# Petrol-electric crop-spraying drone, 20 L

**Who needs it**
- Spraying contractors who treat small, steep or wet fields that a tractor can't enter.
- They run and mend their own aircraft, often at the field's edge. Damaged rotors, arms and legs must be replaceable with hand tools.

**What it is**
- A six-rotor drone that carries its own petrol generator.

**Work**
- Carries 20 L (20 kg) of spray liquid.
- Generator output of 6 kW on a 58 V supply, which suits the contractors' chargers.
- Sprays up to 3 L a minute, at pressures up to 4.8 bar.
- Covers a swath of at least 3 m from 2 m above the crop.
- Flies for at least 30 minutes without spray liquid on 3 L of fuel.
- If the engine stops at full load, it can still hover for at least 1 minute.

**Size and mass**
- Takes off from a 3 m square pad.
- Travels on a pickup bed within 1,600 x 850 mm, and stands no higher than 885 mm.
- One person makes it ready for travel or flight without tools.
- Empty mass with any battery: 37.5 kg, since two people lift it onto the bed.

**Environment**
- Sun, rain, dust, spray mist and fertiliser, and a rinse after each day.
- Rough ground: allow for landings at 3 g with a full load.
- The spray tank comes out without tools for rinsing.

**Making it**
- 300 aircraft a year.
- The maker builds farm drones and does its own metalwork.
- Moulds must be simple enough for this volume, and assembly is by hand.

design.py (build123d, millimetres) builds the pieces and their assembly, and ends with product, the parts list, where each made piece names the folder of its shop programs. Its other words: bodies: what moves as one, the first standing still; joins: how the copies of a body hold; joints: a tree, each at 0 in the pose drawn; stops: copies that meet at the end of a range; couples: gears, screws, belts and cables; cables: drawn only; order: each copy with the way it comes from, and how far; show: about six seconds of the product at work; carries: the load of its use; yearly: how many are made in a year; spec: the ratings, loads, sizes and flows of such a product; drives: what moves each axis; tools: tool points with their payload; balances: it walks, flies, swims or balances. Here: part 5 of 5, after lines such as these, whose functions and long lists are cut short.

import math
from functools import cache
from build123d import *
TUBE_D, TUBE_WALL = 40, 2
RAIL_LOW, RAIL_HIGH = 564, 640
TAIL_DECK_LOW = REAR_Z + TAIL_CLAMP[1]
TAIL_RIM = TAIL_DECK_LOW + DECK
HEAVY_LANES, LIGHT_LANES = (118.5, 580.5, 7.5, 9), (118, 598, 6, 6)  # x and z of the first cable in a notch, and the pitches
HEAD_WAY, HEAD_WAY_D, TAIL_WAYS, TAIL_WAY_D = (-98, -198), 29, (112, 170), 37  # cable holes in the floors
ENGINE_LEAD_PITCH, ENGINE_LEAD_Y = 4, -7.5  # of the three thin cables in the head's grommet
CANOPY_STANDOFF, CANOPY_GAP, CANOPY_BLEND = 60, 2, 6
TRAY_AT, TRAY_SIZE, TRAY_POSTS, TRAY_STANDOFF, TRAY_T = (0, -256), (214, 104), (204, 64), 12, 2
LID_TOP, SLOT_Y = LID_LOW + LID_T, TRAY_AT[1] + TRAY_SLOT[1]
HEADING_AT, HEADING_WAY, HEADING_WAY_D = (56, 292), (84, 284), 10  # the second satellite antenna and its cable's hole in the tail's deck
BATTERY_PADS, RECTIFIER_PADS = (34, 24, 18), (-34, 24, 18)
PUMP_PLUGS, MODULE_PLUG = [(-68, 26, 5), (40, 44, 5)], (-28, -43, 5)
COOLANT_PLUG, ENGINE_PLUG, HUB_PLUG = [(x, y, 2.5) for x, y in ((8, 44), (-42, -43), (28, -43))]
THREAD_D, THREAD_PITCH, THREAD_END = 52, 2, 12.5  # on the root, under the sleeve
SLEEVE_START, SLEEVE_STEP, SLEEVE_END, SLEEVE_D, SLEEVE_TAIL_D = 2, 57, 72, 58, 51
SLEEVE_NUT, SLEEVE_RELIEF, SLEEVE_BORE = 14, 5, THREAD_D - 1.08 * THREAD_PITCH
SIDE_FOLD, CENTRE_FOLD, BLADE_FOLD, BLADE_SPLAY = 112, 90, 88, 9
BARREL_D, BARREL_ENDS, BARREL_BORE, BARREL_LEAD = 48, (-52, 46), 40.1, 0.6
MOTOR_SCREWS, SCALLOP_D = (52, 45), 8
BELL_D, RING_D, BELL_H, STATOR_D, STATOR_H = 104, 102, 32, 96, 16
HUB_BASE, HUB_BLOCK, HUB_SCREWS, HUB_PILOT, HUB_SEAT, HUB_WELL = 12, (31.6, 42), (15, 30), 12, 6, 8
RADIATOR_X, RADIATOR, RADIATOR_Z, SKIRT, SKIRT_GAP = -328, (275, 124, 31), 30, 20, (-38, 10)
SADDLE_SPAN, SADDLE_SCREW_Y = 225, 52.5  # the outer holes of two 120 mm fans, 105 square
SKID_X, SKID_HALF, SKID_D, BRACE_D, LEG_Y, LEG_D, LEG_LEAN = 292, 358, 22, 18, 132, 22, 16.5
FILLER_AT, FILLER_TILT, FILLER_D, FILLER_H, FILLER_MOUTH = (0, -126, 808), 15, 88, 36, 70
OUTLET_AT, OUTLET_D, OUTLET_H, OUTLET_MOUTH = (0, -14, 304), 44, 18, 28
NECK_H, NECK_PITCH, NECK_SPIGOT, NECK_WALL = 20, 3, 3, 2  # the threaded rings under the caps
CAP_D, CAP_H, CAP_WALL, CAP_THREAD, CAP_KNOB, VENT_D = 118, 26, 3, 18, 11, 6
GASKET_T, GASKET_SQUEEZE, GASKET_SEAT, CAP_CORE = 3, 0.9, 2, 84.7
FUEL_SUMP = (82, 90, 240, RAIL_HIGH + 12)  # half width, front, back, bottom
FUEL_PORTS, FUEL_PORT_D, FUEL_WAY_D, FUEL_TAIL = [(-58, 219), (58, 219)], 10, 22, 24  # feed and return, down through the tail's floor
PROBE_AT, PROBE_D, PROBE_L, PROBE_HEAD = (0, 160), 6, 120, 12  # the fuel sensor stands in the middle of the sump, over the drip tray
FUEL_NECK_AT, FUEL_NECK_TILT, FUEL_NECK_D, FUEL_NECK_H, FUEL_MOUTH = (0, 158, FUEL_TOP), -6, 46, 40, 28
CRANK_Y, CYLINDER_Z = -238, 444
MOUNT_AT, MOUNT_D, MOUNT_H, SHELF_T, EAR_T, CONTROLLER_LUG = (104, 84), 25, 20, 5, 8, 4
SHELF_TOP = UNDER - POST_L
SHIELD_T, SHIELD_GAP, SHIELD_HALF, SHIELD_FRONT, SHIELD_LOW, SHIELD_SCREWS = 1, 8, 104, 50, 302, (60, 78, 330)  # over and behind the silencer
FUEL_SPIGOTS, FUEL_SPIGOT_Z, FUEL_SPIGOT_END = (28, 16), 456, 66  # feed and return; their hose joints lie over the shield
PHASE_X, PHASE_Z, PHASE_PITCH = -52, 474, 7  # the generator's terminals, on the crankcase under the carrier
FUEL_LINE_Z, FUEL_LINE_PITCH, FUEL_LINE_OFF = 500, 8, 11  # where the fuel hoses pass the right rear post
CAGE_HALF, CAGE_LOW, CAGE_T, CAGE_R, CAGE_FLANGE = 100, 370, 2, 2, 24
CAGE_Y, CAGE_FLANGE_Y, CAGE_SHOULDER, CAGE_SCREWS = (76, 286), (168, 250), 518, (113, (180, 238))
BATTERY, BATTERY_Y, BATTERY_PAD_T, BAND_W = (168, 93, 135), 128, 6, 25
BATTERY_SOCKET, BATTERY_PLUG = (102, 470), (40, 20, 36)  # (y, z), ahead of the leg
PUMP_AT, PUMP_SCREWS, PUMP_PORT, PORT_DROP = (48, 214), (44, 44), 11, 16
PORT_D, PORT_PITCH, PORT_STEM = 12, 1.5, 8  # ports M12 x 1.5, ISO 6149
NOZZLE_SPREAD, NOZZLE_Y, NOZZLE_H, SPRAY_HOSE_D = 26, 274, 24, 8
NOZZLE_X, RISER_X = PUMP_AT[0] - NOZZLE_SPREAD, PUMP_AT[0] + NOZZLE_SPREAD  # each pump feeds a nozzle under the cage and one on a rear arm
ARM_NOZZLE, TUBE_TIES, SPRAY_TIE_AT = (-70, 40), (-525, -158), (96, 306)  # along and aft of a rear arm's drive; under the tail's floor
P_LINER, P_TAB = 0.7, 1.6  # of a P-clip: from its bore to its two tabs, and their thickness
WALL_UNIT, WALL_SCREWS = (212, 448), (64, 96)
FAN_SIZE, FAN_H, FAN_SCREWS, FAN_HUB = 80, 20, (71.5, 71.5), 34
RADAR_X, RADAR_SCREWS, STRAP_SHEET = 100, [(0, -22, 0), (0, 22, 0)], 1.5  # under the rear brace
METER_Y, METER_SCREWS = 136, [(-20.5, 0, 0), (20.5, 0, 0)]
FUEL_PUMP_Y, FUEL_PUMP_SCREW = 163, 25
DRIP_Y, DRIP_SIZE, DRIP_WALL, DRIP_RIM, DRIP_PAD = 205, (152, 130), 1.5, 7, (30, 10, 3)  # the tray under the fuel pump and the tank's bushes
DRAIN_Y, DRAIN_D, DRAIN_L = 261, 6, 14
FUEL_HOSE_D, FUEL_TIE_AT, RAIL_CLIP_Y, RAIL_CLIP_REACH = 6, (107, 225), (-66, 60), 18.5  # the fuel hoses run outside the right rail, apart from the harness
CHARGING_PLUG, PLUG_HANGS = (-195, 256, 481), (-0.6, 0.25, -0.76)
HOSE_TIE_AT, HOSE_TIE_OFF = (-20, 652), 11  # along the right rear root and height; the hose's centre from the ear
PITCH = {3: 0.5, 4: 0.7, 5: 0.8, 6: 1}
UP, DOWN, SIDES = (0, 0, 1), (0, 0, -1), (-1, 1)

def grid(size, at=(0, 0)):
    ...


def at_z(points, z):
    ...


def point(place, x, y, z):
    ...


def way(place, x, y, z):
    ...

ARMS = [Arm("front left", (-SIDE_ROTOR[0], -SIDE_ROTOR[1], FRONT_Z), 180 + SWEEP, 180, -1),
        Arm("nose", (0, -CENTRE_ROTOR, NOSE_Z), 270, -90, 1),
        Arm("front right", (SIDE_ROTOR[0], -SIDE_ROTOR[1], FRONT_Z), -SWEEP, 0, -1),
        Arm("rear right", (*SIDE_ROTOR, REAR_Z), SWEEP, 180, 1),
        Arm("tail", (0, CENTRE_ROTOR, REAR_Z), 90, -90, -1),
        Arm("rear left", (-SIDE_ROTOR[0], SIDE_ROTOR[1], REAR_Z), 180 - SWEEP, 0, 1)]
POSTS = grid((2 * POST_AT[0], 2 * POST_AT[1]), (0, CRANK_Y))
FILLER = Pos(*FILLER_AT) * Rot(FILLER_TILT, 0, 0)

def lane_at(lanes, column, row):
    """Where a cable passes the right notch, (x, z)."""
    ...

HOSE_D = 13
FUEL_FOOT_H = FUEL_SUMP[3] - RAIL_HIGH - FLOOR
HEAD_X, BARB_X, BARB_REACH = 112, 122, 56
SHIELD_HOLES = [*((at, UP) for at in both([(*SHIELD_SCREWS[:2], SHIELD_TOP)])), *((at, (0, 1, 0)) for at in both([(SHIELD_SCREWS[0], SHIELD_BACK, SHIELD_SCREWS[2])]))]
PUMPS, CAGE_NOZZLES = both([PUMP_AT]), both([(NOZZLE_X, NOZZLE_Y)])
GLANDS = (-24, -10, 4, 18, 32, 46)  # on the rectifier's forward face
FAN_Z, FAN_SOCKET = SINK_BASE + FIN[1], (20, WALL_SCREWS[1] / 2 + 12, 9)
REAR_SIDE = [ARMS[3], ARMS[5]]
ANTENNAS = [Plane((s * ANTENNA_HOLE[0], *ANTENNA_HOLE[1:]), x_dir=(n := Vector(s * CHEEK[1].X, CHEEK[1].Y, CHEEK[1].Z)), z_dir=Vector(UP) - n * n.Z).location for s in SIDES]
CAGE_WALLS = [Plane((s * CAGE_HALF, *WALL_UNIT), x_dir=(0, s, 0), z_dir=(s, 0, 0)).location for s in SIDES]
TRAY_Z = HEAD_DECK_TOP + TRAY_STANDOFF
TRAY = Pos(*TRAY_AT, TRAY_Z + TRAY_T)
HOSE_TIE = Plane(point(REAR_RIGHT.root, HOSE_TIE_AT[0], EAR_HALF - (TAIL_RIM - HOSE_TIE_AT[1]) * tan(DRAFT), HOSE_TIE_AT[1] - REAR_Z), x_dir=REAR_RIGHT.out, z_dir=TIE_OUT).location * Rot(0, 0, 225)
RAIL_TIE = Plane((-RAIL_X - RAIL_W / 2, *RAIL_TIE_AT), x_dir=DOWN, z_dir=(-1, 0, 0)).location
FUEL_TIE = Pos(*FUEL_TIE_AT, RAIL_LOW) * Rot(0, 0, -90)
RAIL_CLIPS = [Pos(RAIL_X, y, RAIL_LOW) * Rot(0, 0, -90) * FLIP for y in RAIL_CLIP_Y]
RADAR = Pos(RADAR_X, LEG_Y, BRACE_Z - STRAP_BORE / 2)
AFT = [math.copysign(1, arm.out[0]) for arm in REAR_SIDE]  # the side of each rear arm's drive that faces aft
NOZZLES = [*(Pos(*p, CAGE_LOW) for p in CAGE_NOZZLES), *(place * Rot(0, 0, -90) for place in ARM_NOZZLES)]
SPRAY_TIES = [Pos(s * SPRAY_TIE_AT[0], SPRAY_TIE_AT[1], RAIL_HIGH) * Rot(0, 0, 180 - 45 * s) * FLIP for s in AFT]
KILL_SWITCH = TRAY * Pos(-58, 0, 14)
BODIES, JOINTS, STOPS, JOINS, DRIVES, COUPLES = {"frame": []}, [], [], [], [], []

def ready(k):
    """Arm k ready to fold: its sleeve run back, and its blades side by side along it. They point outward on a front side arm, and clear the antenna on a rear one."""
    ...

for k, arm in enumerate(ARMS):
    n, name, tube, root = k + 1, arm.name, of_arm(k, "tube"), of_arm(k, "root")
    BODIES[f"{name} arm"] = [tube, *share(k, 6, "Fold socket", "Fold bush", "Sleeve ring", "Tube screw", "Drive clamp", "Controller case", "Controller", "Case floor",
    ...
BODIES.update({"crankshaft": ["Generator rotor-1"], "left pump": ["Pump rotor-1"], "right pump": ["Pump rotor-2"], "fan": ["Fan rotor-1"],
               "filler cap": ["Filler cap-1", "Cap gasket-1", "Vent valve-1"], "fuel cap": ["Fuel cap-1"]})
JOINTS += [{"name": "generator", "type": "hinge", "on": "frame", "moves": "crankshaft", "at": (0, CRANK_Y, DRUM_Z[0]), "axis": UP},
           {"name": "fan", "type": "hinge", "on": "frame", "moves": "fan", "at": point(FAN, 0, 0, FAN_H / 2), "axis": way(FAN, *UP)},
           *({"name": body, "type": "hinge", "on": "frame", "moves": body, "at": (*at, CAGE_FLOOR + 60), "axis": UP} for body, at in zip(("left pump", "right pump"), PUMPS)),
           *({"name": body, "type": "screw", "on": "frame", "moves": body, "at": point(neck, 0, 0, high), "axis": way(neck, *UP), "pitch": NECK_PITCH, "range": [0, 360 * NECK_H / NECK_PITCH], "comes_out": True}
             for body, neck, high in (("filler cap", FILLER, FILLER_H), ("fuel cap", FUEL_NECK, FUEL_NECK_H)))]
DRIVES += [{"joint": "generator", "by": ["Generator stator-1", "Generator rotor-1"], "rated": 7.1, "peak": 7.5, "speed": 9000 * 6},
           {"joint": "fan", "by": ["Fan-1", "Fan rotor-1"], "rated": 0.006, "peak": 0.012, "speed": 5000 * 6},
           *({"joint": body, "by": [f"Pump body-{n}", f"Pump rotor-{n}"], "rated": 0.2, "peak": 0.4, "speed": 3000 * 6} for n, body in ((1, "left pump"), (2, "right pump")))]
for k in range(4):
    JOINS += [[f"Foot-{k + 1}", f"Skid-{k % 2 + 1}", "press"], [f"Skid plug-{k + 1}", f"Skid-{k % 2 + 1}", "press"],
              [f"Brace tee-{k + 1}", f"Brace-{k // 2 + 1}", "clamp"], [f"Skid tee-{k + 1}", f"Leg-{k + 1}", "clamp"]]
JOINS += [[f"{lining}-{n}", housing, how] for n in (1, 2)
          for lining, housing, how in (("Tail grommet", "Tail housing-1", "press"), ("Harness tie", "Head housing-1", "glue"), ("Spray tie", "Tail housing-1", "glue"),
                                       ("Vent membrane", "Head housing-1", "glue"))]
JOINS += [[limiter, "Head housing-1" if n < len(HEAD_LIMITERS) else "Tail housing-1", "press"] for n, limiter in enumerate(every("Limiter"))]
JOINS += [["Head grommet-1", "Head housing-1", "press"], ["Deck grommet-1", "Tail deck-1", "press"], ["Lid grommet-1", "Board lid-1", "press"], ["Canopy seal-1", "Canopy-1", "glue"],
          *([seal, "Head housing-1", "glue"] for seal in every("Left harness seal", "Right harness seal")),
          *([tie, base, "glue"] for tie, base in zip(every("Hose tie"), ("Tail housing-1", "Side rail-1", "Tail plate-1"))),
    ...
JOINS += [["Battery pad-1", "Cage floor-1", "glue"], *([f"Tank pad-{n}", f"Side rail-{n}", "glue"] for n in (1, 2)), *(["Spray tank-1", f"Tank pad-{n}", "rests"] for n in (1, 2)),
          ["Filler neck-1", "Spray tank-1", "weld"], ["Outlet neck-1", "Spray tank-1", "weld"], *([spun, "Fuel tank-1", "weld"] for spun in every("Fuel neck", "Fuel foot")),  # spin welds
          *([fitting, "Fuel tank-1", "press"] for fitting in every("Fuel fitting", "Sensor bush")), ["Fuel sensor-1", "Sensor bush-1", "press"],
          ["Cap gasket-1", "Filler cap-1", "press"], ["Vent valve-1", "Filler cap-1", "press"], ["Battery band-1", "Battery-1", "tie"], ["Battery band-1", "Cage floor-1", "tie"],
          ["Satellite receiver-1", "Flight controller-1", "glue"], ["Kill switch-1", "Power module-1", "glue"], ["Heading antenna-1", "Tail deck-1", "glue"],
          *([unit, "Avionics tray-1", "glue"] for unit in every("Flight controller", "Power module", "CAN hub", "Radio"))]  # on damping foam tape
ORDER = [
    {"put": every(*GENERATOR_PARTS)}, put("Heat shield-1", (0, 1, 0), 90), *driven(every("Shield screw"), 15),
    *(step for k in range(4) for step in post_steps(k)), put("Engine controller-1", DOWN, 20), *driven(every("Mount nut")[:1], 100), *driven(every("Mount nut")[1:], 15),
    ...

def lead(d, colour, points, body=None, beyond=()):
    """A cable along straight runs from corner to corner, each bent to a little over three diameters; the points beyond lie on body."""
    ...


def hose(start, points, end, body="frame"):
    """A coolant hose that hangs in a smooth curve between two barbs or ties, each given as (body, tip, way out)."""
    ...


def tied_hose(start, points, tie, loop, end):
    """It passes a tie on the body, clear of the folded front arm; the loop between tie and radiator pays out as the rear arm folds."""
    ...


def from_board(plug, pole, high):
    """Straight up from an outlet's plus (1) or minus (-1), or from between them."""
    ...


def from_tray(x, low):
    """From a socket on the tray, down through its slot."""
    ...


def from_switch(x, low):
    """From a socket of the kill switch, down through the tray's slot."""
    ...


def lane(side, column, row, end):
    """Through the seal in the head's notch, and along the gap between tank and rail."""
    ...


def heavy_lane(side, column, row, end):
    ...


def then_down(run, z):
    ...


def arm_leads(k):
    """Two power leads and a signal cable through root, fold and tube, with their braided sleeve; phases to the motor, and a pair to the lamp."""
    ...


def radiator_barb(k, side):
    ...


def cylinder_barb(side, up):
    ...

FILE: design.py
def coolant_barb(side):
    return "frame", point(CAGE_WALLS[1], side * 42, -22, 30), (0, side, 0)


def to_gland(run, n):
    """Down behind the tank to the rectifier's gland n."""
    gland = point(CAGE_WALLS[0], WALL_SCREWS[0] / 2 + 15, GLANDS[n], 12)
    return [*then_down(run, gland[2]), (gland[0], gland[1] - 30, gland[2]), gland]


def to_battery(run, x, pin):
    """Down beside the tank and round into the back of the battery's plug, so far above its middle."""
    y, z = BATTERY_SOCKET[0], BATTERY_SOCKET[1] + pin
    return [*run, (x, run[-1][1], z), (x, y, z), (BATTERY[0] / 2 + 12 + BATTERY_PLUG[0], y, z)]

def to_engine(high, n):
    """Down through the head's grommet, and past the generator to the engine's control unit."""
    dx = n * ENGINE_LEAD_PITCH
    return [*then_down([(HEAD_WAY[0] + dx, HEAD_WAY[1] + ENGINE_LEAD_Y, high)], 520), *then_down([(-105 + dx, CRANK_Y - 54, 520)], SHELF_TOP - SHELF_T - 4)]


def to_injector(n):
    """The feed (0) or return (1) runs from the tie on the tail plate along the right rail's outside, passes the clip on the post, and drops to its spigot."""
    beside = (n - 0.5) * FUEL_HOSE_D
    rail_x, _, rail_z = point(RAIL_CLIPS[0], 0, -RAIL_CLIP_REACH, -FUEL_HOSE_D - P_LINER - beside)
    tied, dive = [point(FUEL_TIE, beside, along, HOSE_TIE_OFF) for along in (-12, 12)], RAIL_CLIP_Y[0] - 26 - 8 * n
    x, y, z = FUEL_SPIGOTS[n], POSTS[-1][1] + FUEL_LINE_OFF, FUEL_LINE_Z + n * FUEL_LINE_PITCH
    return [*tied, (rail_x, tied[0][1] - 6 * n, rail_z), *then_down([(rail_x, dive, rail_z)], z), (128, dive, z), (104, y, z),
            (x + 24, y, z), (x, y - 8, FUEL_SPIGOT_Z), (x, CRANK_Y + FUEL_SPIGOT_END, FUEL_SPIGOT_Z)]


def spray_hose(j):
    """From a pump's tee up behind the cage, through a loop that pays out as the rear arm folds, and along its tube to the nozzle."""
    arm, s, body, d = REAR_SIDE[j], AFT[j], f"{REAR_SIDE[j].name} arm", SPRAY_HOSE_D
    tie, ahead = point(SPRAY_TIES[j], 0, 0, HOSE_TIE_OFF + (d - HOSE_D) / 2), way(SPRAY_TIES[j], 0, 1, 0)
    riser = lead(d, "black", [(s * RISER_X, PUMP_AT[1] + PUMP_PORT + 8, PORT_Z), (s * RISER_X, CAGE_Y[1] + 10, PORT_Z), Vector(tie) - Vector(ahead) * 32, tie])
    on_tube, on_saddles = (TUBE_D + d) / 2, (BARREL_D + d) / 2
    along = [*((TUBE_TIES[0] + x, on_tube) for x in (-10, 10)), *((RADIATOR_X + t * (SADDLE_SPAN / 2 + 12), on_saddles) for t in SIDES), *((TUBE_TIES[1] + x, on_tube) for x in (-10, 10))]
    run = lead(d, "black", [*(point(arm.drive, x, s * y, 0) for x, y in along), *(point(NOZZLES[2 + j], 0, y, -PORT_DROP) for y in (-40, -12))], body)
    loop = hose(("frame", tie, ahead), [(s * x, y, z) for x, y, z in ((160, 376, 636), (240, 404, 642), (312, 368, 655))], (body, run["through"][0][1], -Vector(arm.out)))
    return {**riser, "through": riser["through"] + loop["through"][1:-1] + run["through"]}


POLES, TRIPLE = ((1, "red"), (-1, "black")), ((-2.5, "black"), (0, "red"), (2.5, "white"))
PORT_Z, SOCKET_Z = CAGE_LOW - PORT_DROP, TRAY_Z + TRAY_T + 7
FUEL_PUMP_Z, FUEL_COUPLING = RAIL_LOW + DRIP_PAD[2] + 17, FUEL_SUMP[3] - FUEL_TAIL + 8
# Rails. 58 V bus: generator through the starter-rectifier (6 kW, 103 A), and the 14S battery (250 A), each fused and on two 16 mm2 leads to the distribution board.
#   A full-load hover (64.8 kg) takes 8.2 kW, so the battery helps until 12 L are sprayed: with 130 of its 520 Wh at 2 L/min, and 175 Wh at 1.5 L/min.
#   Only the rotors' wake cools the radiators, so the engine is stopped for refilling. It puts that back before take-off, at 30 A in 6 minutes, with the rotors at 1,500 rpm.
#   The flight controller takes off above 90 % only, and turns for home at 55 % or at 1 L of fuel, whichever comes first.
#   The battery reports its current over CAN, and the flight controller holds the common throttle back at 250 A: 353 A in all, 59 A a rotor, 1.8 times the take-off weight.
#   The small 58 V outlets have DC fuses that break 1.5 kA. 5 V, 3 A: the power module, on one of them; it also reads the bus voltage.
#   12 V: two fused converters on the board, for inputs to 160 V. One (3.3 A) serves the engine alone; the other (1.67 A) serves coolant pump and CAN hub through very fast fuses of 1.5 and 0.5 A.
# Six rotor motors (24 A in hover; 88 A for one that rights the aircraft while its opposite slows): each has its controller under it, on two 6 mm2 leads from an XT90 outlet;
#   its signal cable comes from the flight controller, and it feeds its lamp. There is no brake or encoder: the controller reads the back-EMF.
# Two spray pumps: built-in drivers (1 A each), on two leads from an XT30 outlet with a 2 A fuse, and a signal cable from the CAN hub.
# Generator: three 10 mm2 phases from the crankcase's terminals to the starter-rectifier, which the CAN hub commands. Its fan (0.4 A) has a twin cable from its own 12 V outlet.
# Engine control unit: CAN, and 12 V through the kill switch; it runs injector, throttle and ignition, and the fuel pump (0.9 A) only while the engine turns.
#   It reads the fuel sensor (12 V, ground, signal) and reports the level over CAN; a five-core cable serves both, and branches at the pump's plug.
# Coolant pump (1 A): a 12 V twin cable. Radar, flow meter and battery: one four-core cable each from the CAN hub.
# Flight controller, satellite receiver and radio: 5 V. The heading comes from the receiver's two antennas, 555 apart, and from no compass.
# Stop: on the pilot's command the flight controller disarms the rotors and opens the kill switch. That latches, so neither a lost link nor a dead control lead moves it:
#   without a link the aircraft flies home on its engine. On the ground the flight controller also opens it once the engine has idled for 60 s with the rotors disarmed,
#   and the battery is charged only while they turn. The battery's plug, pulled with the engine stopped, isolates the bus.
CABLES = [
    *(each for k in range(6) for each in arm_leads(k)),
    *(lead(7, colour, to_battery([*from_board(BATTERY_PADS, pole, 622 + 7 * pole), *heavy_lane(1, 1 + pole, 0, 48)], 163 + 4 * pole, 10 * pole)) for pole, colour in POLES),
    lead(3, "black", to_battery([*from_tray(42, 636), *heavy_lane(1, 1, 0, 38)], 150, 0)),
    *(lead(7, colour, to_gland([*from_board(RECTIFIER_PADS, pole, 622 - 7 * pole), *heavy_lane(-1, 1 - pole, 1, 71)], 4 + (pole > 0))) for pole, colour in POLES),
    *(lead(6, "black", to_gland([(PHASE_X, HEAD_WAY[1], z), *then_down([(HEAD_WAY[0] + (1 - n) * PHASE_PITCH, HEAD_WAY[1], z)], HEAVY_LANES[1] + 9), *heavy_lane(-1, n, 0, 63)], 3 - n))
      for n in range(3) for z in [PHASE_Z - n * PHASE_PITCH]),
    lead(3, "black", to_gland([*from_tray(50, 632), *lane(-1, 3, 1, 55)], 0)),
    lead(8, "black", [point(CAGE_WALLS[0], -8, WALL_SCREWS[1] / 2 + 18, 11), point(CAGE_WALLS[0], -8, 94, 11), Vector(CHARGING_PLUG) - Vector(PLUG_HANGS) * 80, CHARGING_PLUG]),
    lead(3, "black", [point(CAGE_WALLS[0], FAN_SOCKET[0], y, z) for y, z in ((FAN_SOCKET[1] + 4, FAN_SOCKET[2]), (FAN_SOCKET[1] + 16, FAN_SOCKET[2]), (FAN_SOCKET[1] + 16, FAN_Z + 12), (FAN_SIZE / 2, FAN_Z + 12))]),
    # spray pumps, coolant pump, fuel pump and sensor, radar and flow meter
    *(lead(3, colour, [*(from_board(PUMP_PLUGS[side > 0], 1 - 2 * n, 622 + 4 * n) if n < 2 else from_tray(64 + 2 * side, 624)), *lane(side, n, 0, 192 + 4 * n),
                       *then_down([(side * 88, 192 + 4 * n, LIGHT_LANES[1])], 413), (side * (PUMP_AT[0] + 28), 192 + 4 * n, 413)])
      for side in SIDES for n, colour in enumerate(("red", "black", "white"))),
    lead(4, "black", [*from_board(COOLANT_PLUG, 0, 632), *then_down(lane(1, 3, 0, 56), 408), (120, WALL_UNIT[0] - 18, 408)]),
    lead(3, "black", [*to_engine(596, -1)[::-1], *lane(-1, 3, 0, 232), (0, 232, FUEL_PUMP_Z), (0, FUEL_PUMP_Y + 16, FUEL_PUMP_Z)]),
    lead(3, "black", [*then_down([(*PROBE_AT, FUEL_SUMP[3] - PROBE_HEAD)], 618), *then_down([(3, FUEL_PUMP_Y + 40, 618)], FUEL_PUMP_Z), (3, FUEL_PUMP_Y + 16, FUEL_PUMP_Z)]),
    lead(3, "black", [*from_tray(54, 634), *then_down(lane(1, 3, 1, 68), point(RADAR, 0, 0, -10)[2]), point(RADAR, 0, 68 - LEG_Y, -10), point(RADAR, 0, -33, -10)]),
    lead(3, "black", [*from_tray(58, 630), *then_down(lane(1, 3, 2, 72), CAGE_LOW - 24), (20, 72, CAGE_LOW - 24), (20, METER_Y - 16, CAGE_LOW - 24)]),
    # engine control unit and ignition
    lead(3, "black", [*from_board(ENGINE_PLUG, 0, 598), *from_switch(-70, 598)[::-1]]),
    lead(3, "black", [*from_switch(-57, 622), *to_engine(622, 0)]), lead(3, "black", [*from_tray(46, 616), *to_engine(616, 1)]),
    lead(2, "orange", [point(TRAY, -30, -27, 9), point(TRAY, -30, -40, 9), point(KILL_SWITCH, 0, -40, 5), point(KILL_SWITCH, 0, -25, 5)]),
    lead(6, "black", [(-68, CRANK_Y - 66, 408), (-52, CRANK_Y - 66, 408)]),
    *(lead(5, "black", [(s * (HEAD_X + 48), CRANK_Y, CYLINDER_Z), (s * 186, CRANK_Y, CYLINDER_Z), (s * 160, CRANK_Y + 52, 428), (s * 46, CRANK_Y + 32, 406)]) for s in SIDES),
    # avionics
    *(lead(2.5, colour, [*from_board(MODULE_PLUG, pole, 606 + 2 * pole), *from_tray(-64 + 2 * pole, 606 + 2 * pole)[::-1]]) for pole, colour in POLES),
    lead(3, "black", [*from_board(HUB_PLUG, 0, 604), *from_tray(70, 604)[::-1]]),
    *(lead(3, "grey", [*from_tray(s * 52, 0)[:2], *from_tray(s * 24, 0)[1::-1]]) for s in SIDES),
    *(lead(1.6, colour, [(u, TRAY_AT[1] - 49, SOCKET_Z), *then_down([(u, TRAY_AT[1] - 60, SOCKET_Z)], SOCKET_Z + 22), *then_down([(28 + u, TRAY_AT[1] - 20, SOCKET_Z + 22)], SOCKET_Z + 11)])
      for u, colour in TRIPLE),
    *(lead(1.6, colour, [(-21, TRAY_AT[1] - 4 + u, SOCKET_Z + 18), *then_down([(-31, TRAY_AT[1] - 4 + u, SOCKET_Z + 18)], SOCKET_Z + 11)]) for u, colour in TRIPLE),
    *(lead(2, "black", [(s * 12, TRAY_AT[1] - 49, SOCKET_Z), (s * 12, TRAY_AT[1] - 59, SOCKET_Z), (s * 56, TRAY_AT[1] - 56, SOCKET_Z + 4), point(antenna, -24, 0, 0), point(antenna, -12, 0, 0)])
      for s, antenna in zip(SIDES, ANTENNAS)),
    lead(2, "black", [(6, TRAY_AT[1] + 17, SOCKET_Z + 18), *then_down([(6, SLOT_Y, SOCKET_Z + 18)], 630), *heavy_lane(1, 1, 1, 140), *then_down([(100, TAIL_WAYS[1], lane_at(HEAVY_LANES, 1, 1)[1])], TAIL_DECK_LOW - 8),
                      *then_down([(*HEADING_WAY, TAIL_DECK_LOW - 8)], TAIL_RIM + 5), (HEADING_AT[0] + 15, HEADING_WAY[1], TAIL_RIM + 5)]),
    # spray liquid: outlet, flow meter, pumps, nozzles
    lead(12, "black", [(0, OUTLET_AT[1] + 24, OUTLET_AT[2] - OUTLET_H - 16), *then_down([(0, 74, OUTLET_AT[2] - OUTLET_H - 16)], PORT_Z), (0, METER_Y - 18, PORT_Z)]),
    *(lead(10, "black", [(x, METER_Y + 34, PORT_Z), (x, y - PUMP_PORT - 10, PORT_Z)]) for x, y in PUMPS),
    *(lead(SPRAY_HOSE_D, "black", [(x, PUMP_AT[1] + PUMP_PORT + 8, PORT_Z), (x, y - 12, PORT_Z)]) for x, y in CAGE_NOZZLES), *(spray_hose(j) for j in range(2)),
    # fuel: tank, pump, engine and back; the drip tray's drain
    lead(FUEL_HOSE_D, "yellow", [*then_down([(*FUEL_PORTS[0], FUEL_COUPLING)], FUEL_PUMP_Z), (FUEL_PORTS[0][0], FUEL_PUMP_Y, FUEL_PUMP_Z), (-35, FUEL_PUMP_Y, FUEL_PUMP_Z)]),
    lead(FUEL_HOSE_D, "yellow", [(22, FUEL_PUMP_Y + 18, FUEL_PUMP_Z), (22, FUEL_TIE_AT[1] + 4, FUEL_PUMP_Z), *to_injector(0)]),
    lead(FUEL_HOSE_D, "yellow", [*then_down([(*FUEL_PORTS[1], FUEL_COUPLING)], FUEL_PUMP_Z), *to_injector(1)]),
    lead(8, "black", [(0, DRAIN_Y, RAIL_LOW - DRAIN_L), (0, DRAIN_Y, 430), (0, CAGE_Y[1] + 8, 390), (0, CAGE_Y[1] + 8, PORT_Z)]),
    # coolant: pump, right radiator, left radiator, left cylinder, right cylinder
    tied_hose(coolant_barb(1), [(136, 304, 468), (132, 296, 550), (138, 272, 612)], HOSE_TIE,
              [(196, 302, 692), (214, 372, 712), (256, 436, 706), (316, 428, 688), (350, 372, 680)], radiator_barb(3, 1)),
    hose(radiator_barb(3, -1), [(345, 262, 636), (230, 254, 578), (110, 252, 598), (0, 258, 600), (-126, 266, 600), (-170, 286, 560), (-218, 310, 543), (-276, 335, 566), (-339, 348, 626)], radiator_barb(5, -1)),
    tied_hose(radiator_barb(5, 1), [(-350, 250, 648), (-276, 228, 602), (-205, 160, 565), (-186, 74, 570)], RAIL_TIE,
              [(-178, -94, 574), (-190, -134, 548), (-198, -178, 522), (-182, -220, 506)], cylinder_barb(-1, 1)),
    hose(cylinder_barb(-1, -1), [(-177, -235, 403), (-187, -219, 440), (-150, -196, 467), (-80, -180, 459), (0, -176, 440), (90, -172, 430), (146, -166, 418), (180, -180, 404), (186, -210, 394), (168, -233, 389)], cylinder_barb(1, -1)),
    hose(cylinder_barb(1, 1), [(190, -192, 492), (190, -110, 478), (150, 30, 444)], coolant_barb(-1)),
]


def running(turns):
    """Generator, rotors, pumps and fan after so many turns of the rotors."""
    return {"generator": 720 * turns, "left pump": 360 * turns, "right pump": 360 * turns, "fan": 360 * turns, **{f"{arm.name} rotor": arm.spin * 360 * turns for arm in ARMS}}


SHOW_TURNS = 4
PARKED = {name: value + running(SHOW_TURNS).get(name, 0) for k in range(6) for name, value in ready(k).items()}
SHOW = [{"move": running(SHOW_TURNS), "seconds": 3, "steady": True}, {"move": PARKED, "seconds": 0.8},
        {"move": {f"{ARMS[k].name} fold": SIDE_FOLD if ARMS[k].side else CENTRE_FOLD for k in (1, 3, 4, 5)}, "seconds": 1.2},
        {"move": {f"{ARMS[k].name} fold": SIDE_FOLD for k in (0, 2)}, "seconds": 1.2}]


# The spray's way, from hose to hose: tank, flow meter and a pump.
FLOWS = [{"of": "water", "bar": bar, "in": start, "out": end, "bore": bore} for bar, bore, start, end in (
    (0.05, 8, point(FILLER, 0, 0, FILLER_H - 5), (0, OUTLET_AT[1] + 26, OUTLET_AT[2] - OUTLET_H - 16)),
    (0.05, 6, (0, METER_Y - 20, PORT_Z), (PUMP_AT[0], METER_Y + 36, PORT_Z)),
    (4.8, 5, (PUMP_AT[0], PUMP_AT[1] - PUMP_PORT - 12, PORT_Z), (RISER_X, PUMP_AT[1] + PUMP_PORT + 10, PORT_Z)))]


def made(folder, material, finish, **more):
    return {"folder": folder, "material": material, "finish": finish, **more}


def unit(name, material, finish, grams, **more):
    return {"bought": name, "material": material, "finish": finish, "grams": grams, **more}


def thread(male, d, pitch, start, end):
    return {"male": male, "d": d, "pitch": pitch, "from": tuple(start), "to": tuple(end)}


def tapped(d, points, depth):
    return [thread(False, d, PITCH[d], p, (p[0], p[1], p[2] + depth)) for p in points]


def standoff_threads(length):
    return [thread(True, 3, PITCH[3], (0, 0, 0), (0, 0, -6)), *tapped(3, [(0, 0, length)], -8)]


def stainless(name):
    return {"bought": name, "finish": "stainless steel"}


def blackened(name):
    return {"bought": name, "finish": "blackened stainless steel"}


AL, AL7, SHEET, NYLON = "aluminium 6061-T6", "aluminium 7075-T6", "aluminium 5052-H32", "PA6-GF30"
BLACK, SILVER, NATURAL = "black anodised", "aluminium", "#eceee8 plastic"
MOTOR = "brushless outrunner motor 9616, 100 KV, 58 V 80 A"
GENERATOR = "generator set 6 kW 58 V: water-cooled two-stroke twin with a permanent-magnet starter motor and generator"
PUMP = "diaphragm pump with brushless motor, 58 V 60 W, 0.48 MPa, 4 L/min"
NOZZLE = "nozzle body with anti-drip valve and swivel head for two ceramic 65 degree air-induction flat-fan tips, size 01"
COOLING_FAN = "axial fan 80 x 20 with brushless motor and finger guard, 12 V 5 W, 70 m3/h, sealed to IP68"
ROOT_THREAD = [thread(True, THREAD_D, THREAD_PITCH, (0, 0, 0), (THREAD_END, 0, 0))]
PORT_THREADS = [thread(False, PORT_D, PORT_PITCH, (0, s * PUMP_PORT, 0), (0, s * PUMP_PORT, PORT_STEM + 2)) for s in SIDES]
BANJO_THREAD = [thread(True, PORT_D, PORT_PITCH, (0, 0, CAGE_T), (0, 0, CAGE_T + PORT_STEM))]

product = {
    "name": "Hybrid crop-spraying hexacopter, 20 L",
    "yearly": 300,
    "pieces": {
        "Head housing": made("head_housing", NYLON, "black plastic"),
        "Tail housing": made("tail_housing", NYLON, "black plastic"),
        "Canopy": made("canopy", "ASA", "white plastic"),
        "Canopy seal": unit("self-adhesive EPDM sponge strip 4 x 3, 400 long", "foam", "black rubber", 0.8),
        "Tail cover": made("tail_cover", "ASA", "white plastic"),
        "Left shoulder": made("left_shoulder", "PA12", "dark grey plastic"),
        "Right shoulder": made("right_shoulder", "PA12", "dark grey plastic"),
        "Engine plate": made("engine_plate", AL, BLACK),
        "Tail plate": made("tail_plate", AL, BLACK),
        "Head deck": made("head_deck", AL, BLACK),
        "Tail deck": made("tail_deck", AL, BLACK),
        "Side rail": made("side_rail", "aluminium 6063-T6", BLACK),
        "Tank pad": made("tank_pad", "rubber EPDM", "black rubber"),
        "Tank buffer": unit("rubber stop buffer 15 x 8 with stud M4 x 10", "rubber EPDM", "black rubber", 4, threads=[thread(True, 4, PITCH[4], (0, 0, 0), (0, 0, -10))]),
        "Buffer nut": stainless("ISO10511 M4"),
        "Nose screw": stainless("ISO7380 M4x10"),
        "Nose nut": stainless("ISO10511 M4"),
        "Harness duct": made("harness_duct", SHEET, BLACK),
        "Duct screw": blackened("ISO7380 M4x6"),
        "Rail clip": unit("rubber-lined P-clip 12 x 12, DIN 3016", "stainless steel 304, lined", "stainless steel", 7),
        "Limiter": unit("knurled compression limiter for M5, 9 x 3.5", "aluminium", SILVER, 0.4),
        "Vent membrane": unit("self-adhesive breather vent 28 x 28, membrane on polyester", "PET", "black plastic", 0.2),
        "Head grommet": unit("push-in membrane grommet for a 29 mm hole", "rubber EPDM", "black rubber", 2.2),
        "Tail grommet": unit("push-in cable grommet for a 37 mm hole", "rubber EPDM", "black rubber", 1.6),
        "Deck grommet": unit("push-in cable grommet for a 10 mm hole", "rubber EPDM", "black rubber", 0.4),
        "Left harness seal": made("left_harness_seal", "rubber EPDM", "black rubber"),
        "Right harness seal": made("right_harness_seal", "rubber EPDM", "black rubber"),
        "Harness tie": unit("cable tie 4.8 x 200 on a self-adhesive base", "PA6", "black plastic", 1.6, flexible=True),
        "Hose tie": unit("cable tie 4.8 x 100 on a self-adhesive base", "PA6", "black plastic", 1.2),
        "Tail web": made("tail_web", AL, SILVER),
        "Head clamp": made("head_clamp", AL, BLACK),
        "Tail clamp": made("tail_clamp", AL, BLACK),
        "Head bolt": stainless("ISO4762 M5x90"),
        "Tail bolt": stainless("ISO4762 M5x75"),
        "Rail bolt": stainless("ISO4762 M5x100"),
        "Web screw": stainless("ISO7380 M5x12"),
        "Backing plate": made("backing_plate", AL, BLACK),
        "Stop plate": made("stop_plate", AL, BLACK),
        "Stop spacer": unit("round spacer 10 x 12 for M5", "aluminium", SILVER, 1.8),
        "Stop bolt": stainless("ISO4762 M5x90"),
        "Fold bumper": unit("push-on edge bumper 26 x 16 for 4 mm plate, 30 long, 90 Shore A", "rubber NBR", "black rubber", 12.5),
        "Frame nut": stainless("ISO7040 M5"),
        "Rail nut": stainless("ISO7040 M5"),
        "Front clip": made("front_clip", "TPU", "black plastic"),
        "Rear clip": made("rear_clip", "TPU", "black plastic"),
        "Clip screw": stainless("ISO7380 M4x12"),
        "Side root": made("side_root", AL7, BLACK, threads=ROOT_THREAD),
        "Centre root": made("centre_root", AL7, BLACK, threads=ROOT_THREAD),
        "Side root seal": unit("stretch-on rubber sleeve for 48 mm, bore 46.8, wall 1.2, 10 long", "rubber EPDM", "black rubber", 2.1),
        "Centre root seal": unit("stretch-on rubber sleeve for 48 mm, bore 46.8, wall 1.2, 30 long", "rubber EPDM", "black rubber", 6.4),
        "Fold socket": made("fold_socket", AL7, BLACK),
        "Lock sleeve": made("lock_sleeve", AL, BLACK, threads=[thread(False, THREAD_D, THREAD_PITCH, (SLEEVE_START, 0, 0), (SLEEVE_NUT, 0, 0))]),
        "Sleeve ring": {"bought": "ORING 38x2.5", "material": "rubber NBR", "finish": "black rubber"},
        "Fold pin": unit("hardened dowel pin ISO 8734 C1, 5 x 28", "stainless steel 420", "stainless steel", 4.3),
        "Fold bush": unit("wrapped composite bush 5 x 7 x 8", "bronze and PTFE", "bronze", 1.1),
        "Side tube": unit("carbon tube 40 x 2 with insulating glass veil, cut to 697, cross-drilled and notched", "carbon composite", "#1c1e20 plastic", 254),
        "Centre tube": unit("carbon tube 40 x 2 with insulating glass veil, cut to 443, cross-drilled and notched", "carbon composite", "#1c1e20 plastic", 161),
        "Tube screw": blackened("ISO7380 M3x5"),
        "Drive clamp": made("drive_clamp", AL, SILVER),
        "Pinch screw": blackened("ISO4762 M4x14"),
        "Key screw": blackened("ISO4026 M4x6"),
        "Controller case": made("controller_case", AL, SILVER),
        "Case floor": made("case_floor", SHEET, SILVER),
        "Controller": unit("field-oriented motor controller board 58 V 80 A, 120 A peak", "FR4", "green plastic", 85),
        "Motor screw": blackened("ISO4762 M4x35"),
        "Lamp lens": made("lamp_lens", "PC", "#dfe88a plastic"),
        "Lens screw": blackened("ISO7380 M3x8"),
        "Lamp": unit("LED navigation lamp module 5 V 1 W", "FR4", "#e8e060 plastic", 5),
        "Motor base": unit(MOTOR, "aluminium", SILVER, 75, threads=tapped(4, at_z(grid(MOTOR_SCREWS), 0), 7)),
        "Motor stator": unit(MOTOR, "copper on electrical steel", "copper", 400),
        "Bearing outer": unit(MOTOR, "bearing steel", "steel", 7),
        "Bearing inner": unit(MOTOR, "bearing steel", "steel", 4),
        "Motor bell": unit(MOTOR, "aluminium", SILVER, 100, threads=tapped(4, at_z(grid(HUB_SCREWS), BELL_H), -7)),
        "Magnet ring": unit(MOTOR, "steel and neodymium", "black paint", 110),
        "Hub": made("hub", AL7, BLACK),
        "Hub plate": made("hub_plate", AL7, BLACK),
        "Plate screw": stainless("ISO7380 M6x12"),
        "Hub screw": stainless("ISO4762 M4x12"),
        "Pivot screw": unit("low-head shoulder screw 8 x 18, M6 x 8 with locking patch", "stainless steel 17-4PH", "stainless steel", 10, threads=[thread(True, 6, 1, (0, 0, 0), (0, 0, -8))]),
        "Blade washer": unit("nylon washer 8.4 x 22 x 1", "PA6", "black plastic", 0.4),
        "Blade spring": unit("disc spring DIN 2093 C 16, 16 x 8.2 x 0.4", "stainless spring steel 301", "stainless steel", 0.5, flexible=True),
        "Clockwise blade": unit("folding propeller blade 34 x 11, clockwise", "carbon composite", "#70777a plastic", 105),
        "Anticlockwise blade": unit("folding propeller blade 34 x 11, anticlockwise", "carbon composite", "#70777a plastic", 105),
        "Radiator": unit("radiator 240 mm with fill and bleed plug, two compression fittings for 9 x 13 hose", "aluminium", "black paint", 380, threads=tapped(4, at_z(grid((SADDLE_SPAN, 2 * SADDLE_SCREW_Y)), 0), 9)),
        "Saddle": made("saddle", AL, BLACK),
        "Saddle screw": blackened("ISO4762 M3x25"),
        "Radiator screw": blackened("ISO4762 M4x16"),
        "Leg socket": made("leg_socket", AL, BLACK),
        "Socket screw": stainless("ISO7380 M5x12"),
        "Leg": made("leg", AL7, BLACK),
        "Brace": made("brace", AL, BLACK),
        "Skid": made("skid", AL7, BLACK),
        "Foot": made("foot", "foam", "#2e302e rubber"),
        "Skid plug": unit("ribbed end plug for tube 22 x 2", "LDPE", "black plastic", 3),
        "Skid tee": made("skid_tee", NYLON, "black plastic"),
        "Brace tee": made("brace_tee", "PA12", "black plastic"),
        "Ear screw": blackened("ISO4762 M4x16"),
        "Leg bolt": blackened("ISO7380 M4x35"),
        "Gear nut": blackened("ISO10511 M4"),
        "Engine post": made("engine_post", AL, SILVER),
        "Post screw": stainless("ISO4762 M6x16"),
        "Engine shelf": made("engine_shelf", AL, SILVER),
        "Engine mount": unit("rubber buffer mount 25 x 20 M6, stud 18 mm and tapped hole", "steel and chloroprene", "black rubber", 28,
                             threads=[thread(True, 6, 1, (0, 0, 0), (0, 0, -18)), *tapped(6, [(0, 0, MOUNT_H)], -7)]),
        "Mount screw": stainless("ISO4762 M6x14"),
        "Mount nut": stainless("ISO7040 M6"),
        "Engine controller": unit("engine control unit 12 V 6 W", "aluminium", "#8a7430 paint", 210),
        "Crankcase": unit(GENERATOR, "aluminium and steel", "#202226 paint", 3100,
                          threads=[thread(False, 5, PITCH[5], at, Vector(at) - Vector(out) * (SHIELD_GAP + 2)) for at, out in SHIELD_HOLES]),
        "Cylinder": unit(GENERATOR, "aluminium", SILVER, 850),
        "Engine carrier": unit(GENERATOR, "aluminium", SILVER, 400),
        "Generator stator": unit(GENERATOR, "copper on electrical steel", "copper", 1700),
        "Generator rotor": unit(GENERATOR, "steel and neodymium", "#303236 paint", 1750),
        "Air filter": unit(GENERATOR, "filter element", "black rubber", 40),
        "Filter cap": unit(GENERATOR, "aluminium", "#f01818 paint", 10),
        "Heat shield": made("heat_shield", SHEET, SILVER),
        "Shield screw": stainless("ISO7380 M5x10"),
        "Fuel clip": unit("snap clip for a 12 mm rod and two 6 mm hoses", "PA6", "black plastic", 2.5),
        "Cage floor": made("cage_floor", SHEET, BLACK),
        "Left cage wall": made("left_cage_wall", SHEET, BLACK),
        "Right cage wall": made("right_cage_wall", SHEET, BLACK),
        "Cage end": made("cage_end", SHEET, BLACK),
        "End screw": stainless("ISO4762 M4x10"),
        "Lip screw": blackened("ISO7380 M4x12"),
        "Lip nut": blackened("ISO10511 M4"),
        "Cage bolt": stainless("ISO4762 M4x14"),
        "Cage nut": stainless("ISO10511 M4"),
        "Cage screw": stainless("ISO4762 M4x8"),
        "Rectifier": unit("starter-rectifier 58 V 120 A, with fused output, charging lead and 12 V fan outlet", "aluminium", BLACK, 650,
                          threads=tapped(4, at_z(grid(WALL_SCREWS), 0), 10) + tapped(4, at_z(grid(FAN_SCREWS), FAN_Z), -12)),
        "Fan": unit(COOLING_FAN, "PBT-GF30", "black plastic", 65),
        "Fan rotor": unit(COOLING_FAN, "PBT-GF30", "black plastic", 25),
        "Fan screw": blackened("ISO4762 M4x30"),
        "Coolant pump": unit("coolant pump 12 V 12 W with sealed expansion vessel", "PPS", "black plastic", 260, threads=tapped(4, at_z(grid(WALL_SCREWS), 0), 8)),
        "Battery pad": made("battery_pad", "foam", "black rubber"),
        "Battery": unit("cased lithium polymer battery 14S 10 Ah 25C, with 300 A fuse, current sensor, CAN, protection and thermistor", "lithium polymer", "black plastic", 3600),
        "Battery band": unit("hook-and-loop strap 25 x 600", "fabric", "black fabric", 15, flexible=True),
        "Battery plug": unit("anti-spark plug 58 V 250 A with signal pins", "PA6 and copper", "black plastic", 60),
        "Cheek pad": unit("self-adhesive EPDM sponge strip 15 x 15, 80 long", "foam", "black rubber", 2.5),
        "Pump body": unit(PUMP, "PP and copper", "black plastic", 290, threads=tapped(4, at_z(grid(PUMP_SCREWS), 0), 10) + PORT_THREADS),
        "Pump rotor": unit(PUMP, "steel", BLACK, 70),
        "Pump screw": stainless("ISO4762 M4x10"),
        "Pump elbow": unit("banjo fitting M12 x 1.5 with FKM O-rings, push-in for 10 mm tube", "acetal", "black plastic", 10, threads=BANJO_THREAD),
        "Pump tee": unit("double banjo fitting M12 x 1.5 with FKM O-rings, push-in for two 8 mm tubes", "acetal", "black plastic", 17, threads=BANJO_THREAD),
        "Nozzle": unit(NOZZLE, "acetal", "black plastic", 12, threads=[thread(True, 6, 1, (0, 0, 0), (0, 0, 11))]),
        "Nozzle head": unit(NOZZLE, "acetal", "black plastic", 13),
        "Nozzle nut": stainless("ISO7040 M6"),
        "Nozzle clip": unit("rubber-lined P-clip 40 x 15, DIN 3016", "stainless steel 304, lined", "blackened stainless steel", 22),
        "Spray tie": unit("cable tie 4.8 x 100 on a self-adhesive base", "PA6", "black plastic", 1.2),

        "Tube tie": unit("cable tie 4.8 x 200", "PA6", "black plastic", 1.1, flexible=True),
        "Radar": unit("terrain radar 24 GHz, 12 V 2 W", "PC", "black plastic", 90, threads=tapped(3, RADAR_SCREWS, 8)),
        "Radar strap": unit("two-hole pipe strap for 20 mm tube", "aluminium", BLACK, 7),
        "Strap liner": unit("self-adhesive EPDM strip 20 x 1.5, 61 long", "rubber EPDM", "black rubber", 2.1),
        "Strap screw": stainless("ISO7380 M3x8"),
        "Flow meter": unit("flow meter 0.3 to 6 L/min, 5 V", "acetal", "black plastic", 55, threads=tapped(3, METER_SCREWS, -8)),
        "Sensor screw": stainless("ISO7380 M3x8"),
        "Fuel pump": unit("fuel pump 12 V 10 W, 3 bar, with filter", "aluminium", BLACK, 170, threads=tapped(4, [(s * FUEL_PUMP_SCREW, 0, 0) for s in SIDES], 10)),
        "Drip tray": made("drip_tray", NYLON, "black plastic"),
        "Tray screw": stainless("ISO4762 M4x14"),
        "Charging plug": unit("anti-spark plug 58 V 90 A with cap", "PA6", "black plastic", 18),
        "Spray tank": made("spray_tank", "HDPE", NATURAL),
        "Filler neck": made("filler_neck", "HDPE", NATURAL, threads=[thread(True, FILLER_D, NECK_PITCH, (0, 0, 0), (0, 0, NECK_H))]),
        "Outlet neck": made("outlet_neck", "HDPE", NATURAL, threads=[thread(True, OUTLET_D, NECK_PITCH, (0, 0, 0), (0, 0, OUTLET_H))]),
        "Fuel neck": made("fuel_neck", "HDPE", NATURAL, threads=[thread(True, FUEL_NECK_D, NECK_PITCH, (0, 0, 0), (0, 0, NECK_H))]),
        "Cap gasket": made("cap_gasket", "foam", "black rubber"),
        "Filler cap": made("filler_cap", "PP", "black plastic", threads=[thread(False, FILLER_D, NECK_PITCH, (0, 0, -GASKET_T), (0, 0, -CAP_THREAD))]),
        "Vent valve": unit("push-in duckbill valve 6 mm", "rubber FKM", "black rubber", 0.4),
        "Outlet": unit("tank outlet cap 44 mm with FKM seal, strainer and 12 mm push-in shut-off elbow", "PP", "black plastic", 45, threads=[thread(False, OUTLET_D, NECK_PITCH, (0, 0, 0), (0, 0, -14))]),
        "Fuel tank": made("fuel_tank", "HDPE", NATURAL),
        "Fuel fitting": unit("push-in fuel tank bush 10 mm with strainer and shut-off coupling for 6 mm hose", "rubber NBR", "black rubber", 5),
        "Sensor bush": unit("push-in fuel tank bush 10 mm for a 6 mm stem", "rubber NBR", "black rubber", 1),
        "Fuel sensor": unit("capacitive fuel level sensor 12 V 0.2 W, probe 6 x 120", "aluminium", SILVER, 11),
        "Fuel foot": unit("spin-weld boss 24 mm with M5 insert", "HDPE", NATURAL, 5, threads=tapped(5, [(0, 0, 0)], FUEL_FOOT_H - 1)),
        "Fuel screw": stainless("ISO7380 M5x10"),
        "Fuel cap": unit("vented fuel cap 46 mm with NBR seal", "HDPE", "black plastic", 22, threads=[thread(False, FUEL_NECK_D, NECK_PITCH, (0, 0, 0), (0, 0, -16))]),
        "Distribution board": made("distribution_board", "FR4", "black plastic"),
        "Board screw": stainless("TAPPING 2.9x9.5"),
        "Board lid": made("board_lid", SHEET, BLACK),
        "Lid gasket": made("lid_gasket", "rubber EPDM", "black rubber"),
        "Lid grommet": unit("push-on edge trim with a 5 mm collar, 325 long", "rubber EPDM", "black rubber", 8),
        "Lid screw": stainless("ISO7380 M3x6"),
        "Tray standoff": unit("male-female hexagon standoff M3 x 12 + 6", "brass", "nickel", 2.4, threads=standoff_threads(TRAY_STANDOFF)),
        "Canopy standoff": unit("male-female hexagon standoff M3 x 60 + 6", "brass", "nickel", 13, threads=standoff_threads(CANOPY_STANDOFF)),
        "Avionics tray": made("avionics_tray", AL, BLACK),
        "Flight controller": unit("flight controller with inertial unit, 5 V 5 W", "aluminium", BLACK, 90),
        "Satellite receiver": unit("satellite receiver with heading from two antennas, one of them built in, 5 V", "ABS", "black plastic", 35),
        "Heading antenna": unit("active satellite patch antenna 30 x 30", "ABS", "black plastic", 20),
        "Kill switch": unit("latching ignition kill relay 12 V 5 A, which keeps its state without a signal", "ABS", "black plastic", 20),
        "Power module": unit("power module 58 V to 5 V 3 A", "aluminium", BLACK, 40),
        "CAN hub": unit("CAN hub 12 V", "aluminium", BLACK, 35),
        "Radio": unit("radio receiver 2.4 GHz, 5 V", "ABS", "black plastic", 20),
        "Antenna": unit("whip antenna 2.4 GHz with bulkhead elbow", "TPE on brass", "black plastic", 16, threads=[thread(True, 6, 1, (0, 0, 0), (-12, 0, 0))]),
        "Antenna nut": stainless("ISO7040 M6"),
        "Shoulder screw": stainless("ISO7380 M3x10"),
        "Cover screw": stainless("ISO7380 M3x6"),
    },
    "bodies": BODIES,
    "joins": JOINS,
    "joints": JOINTS,
    "stops": STOPS,
    "couples": COUPLES,
    "drives": DRIVES,
    "tools": [{"on": "Spray tank-1", "at": (0, OUTLET_AT[1], 588), "payload_kg": 20}],
    "balances": True,
    "cables": CABLES,
    "order": ORDER,
    "show": SHOW,
    "carries": [{"on": ["Spray tank-1"], "newtons": 200}],
    "spec": {"grams": 37500, "size": [None, None, 885], "volts": 58, "watts": 6000, "flows": FLOWS},
}
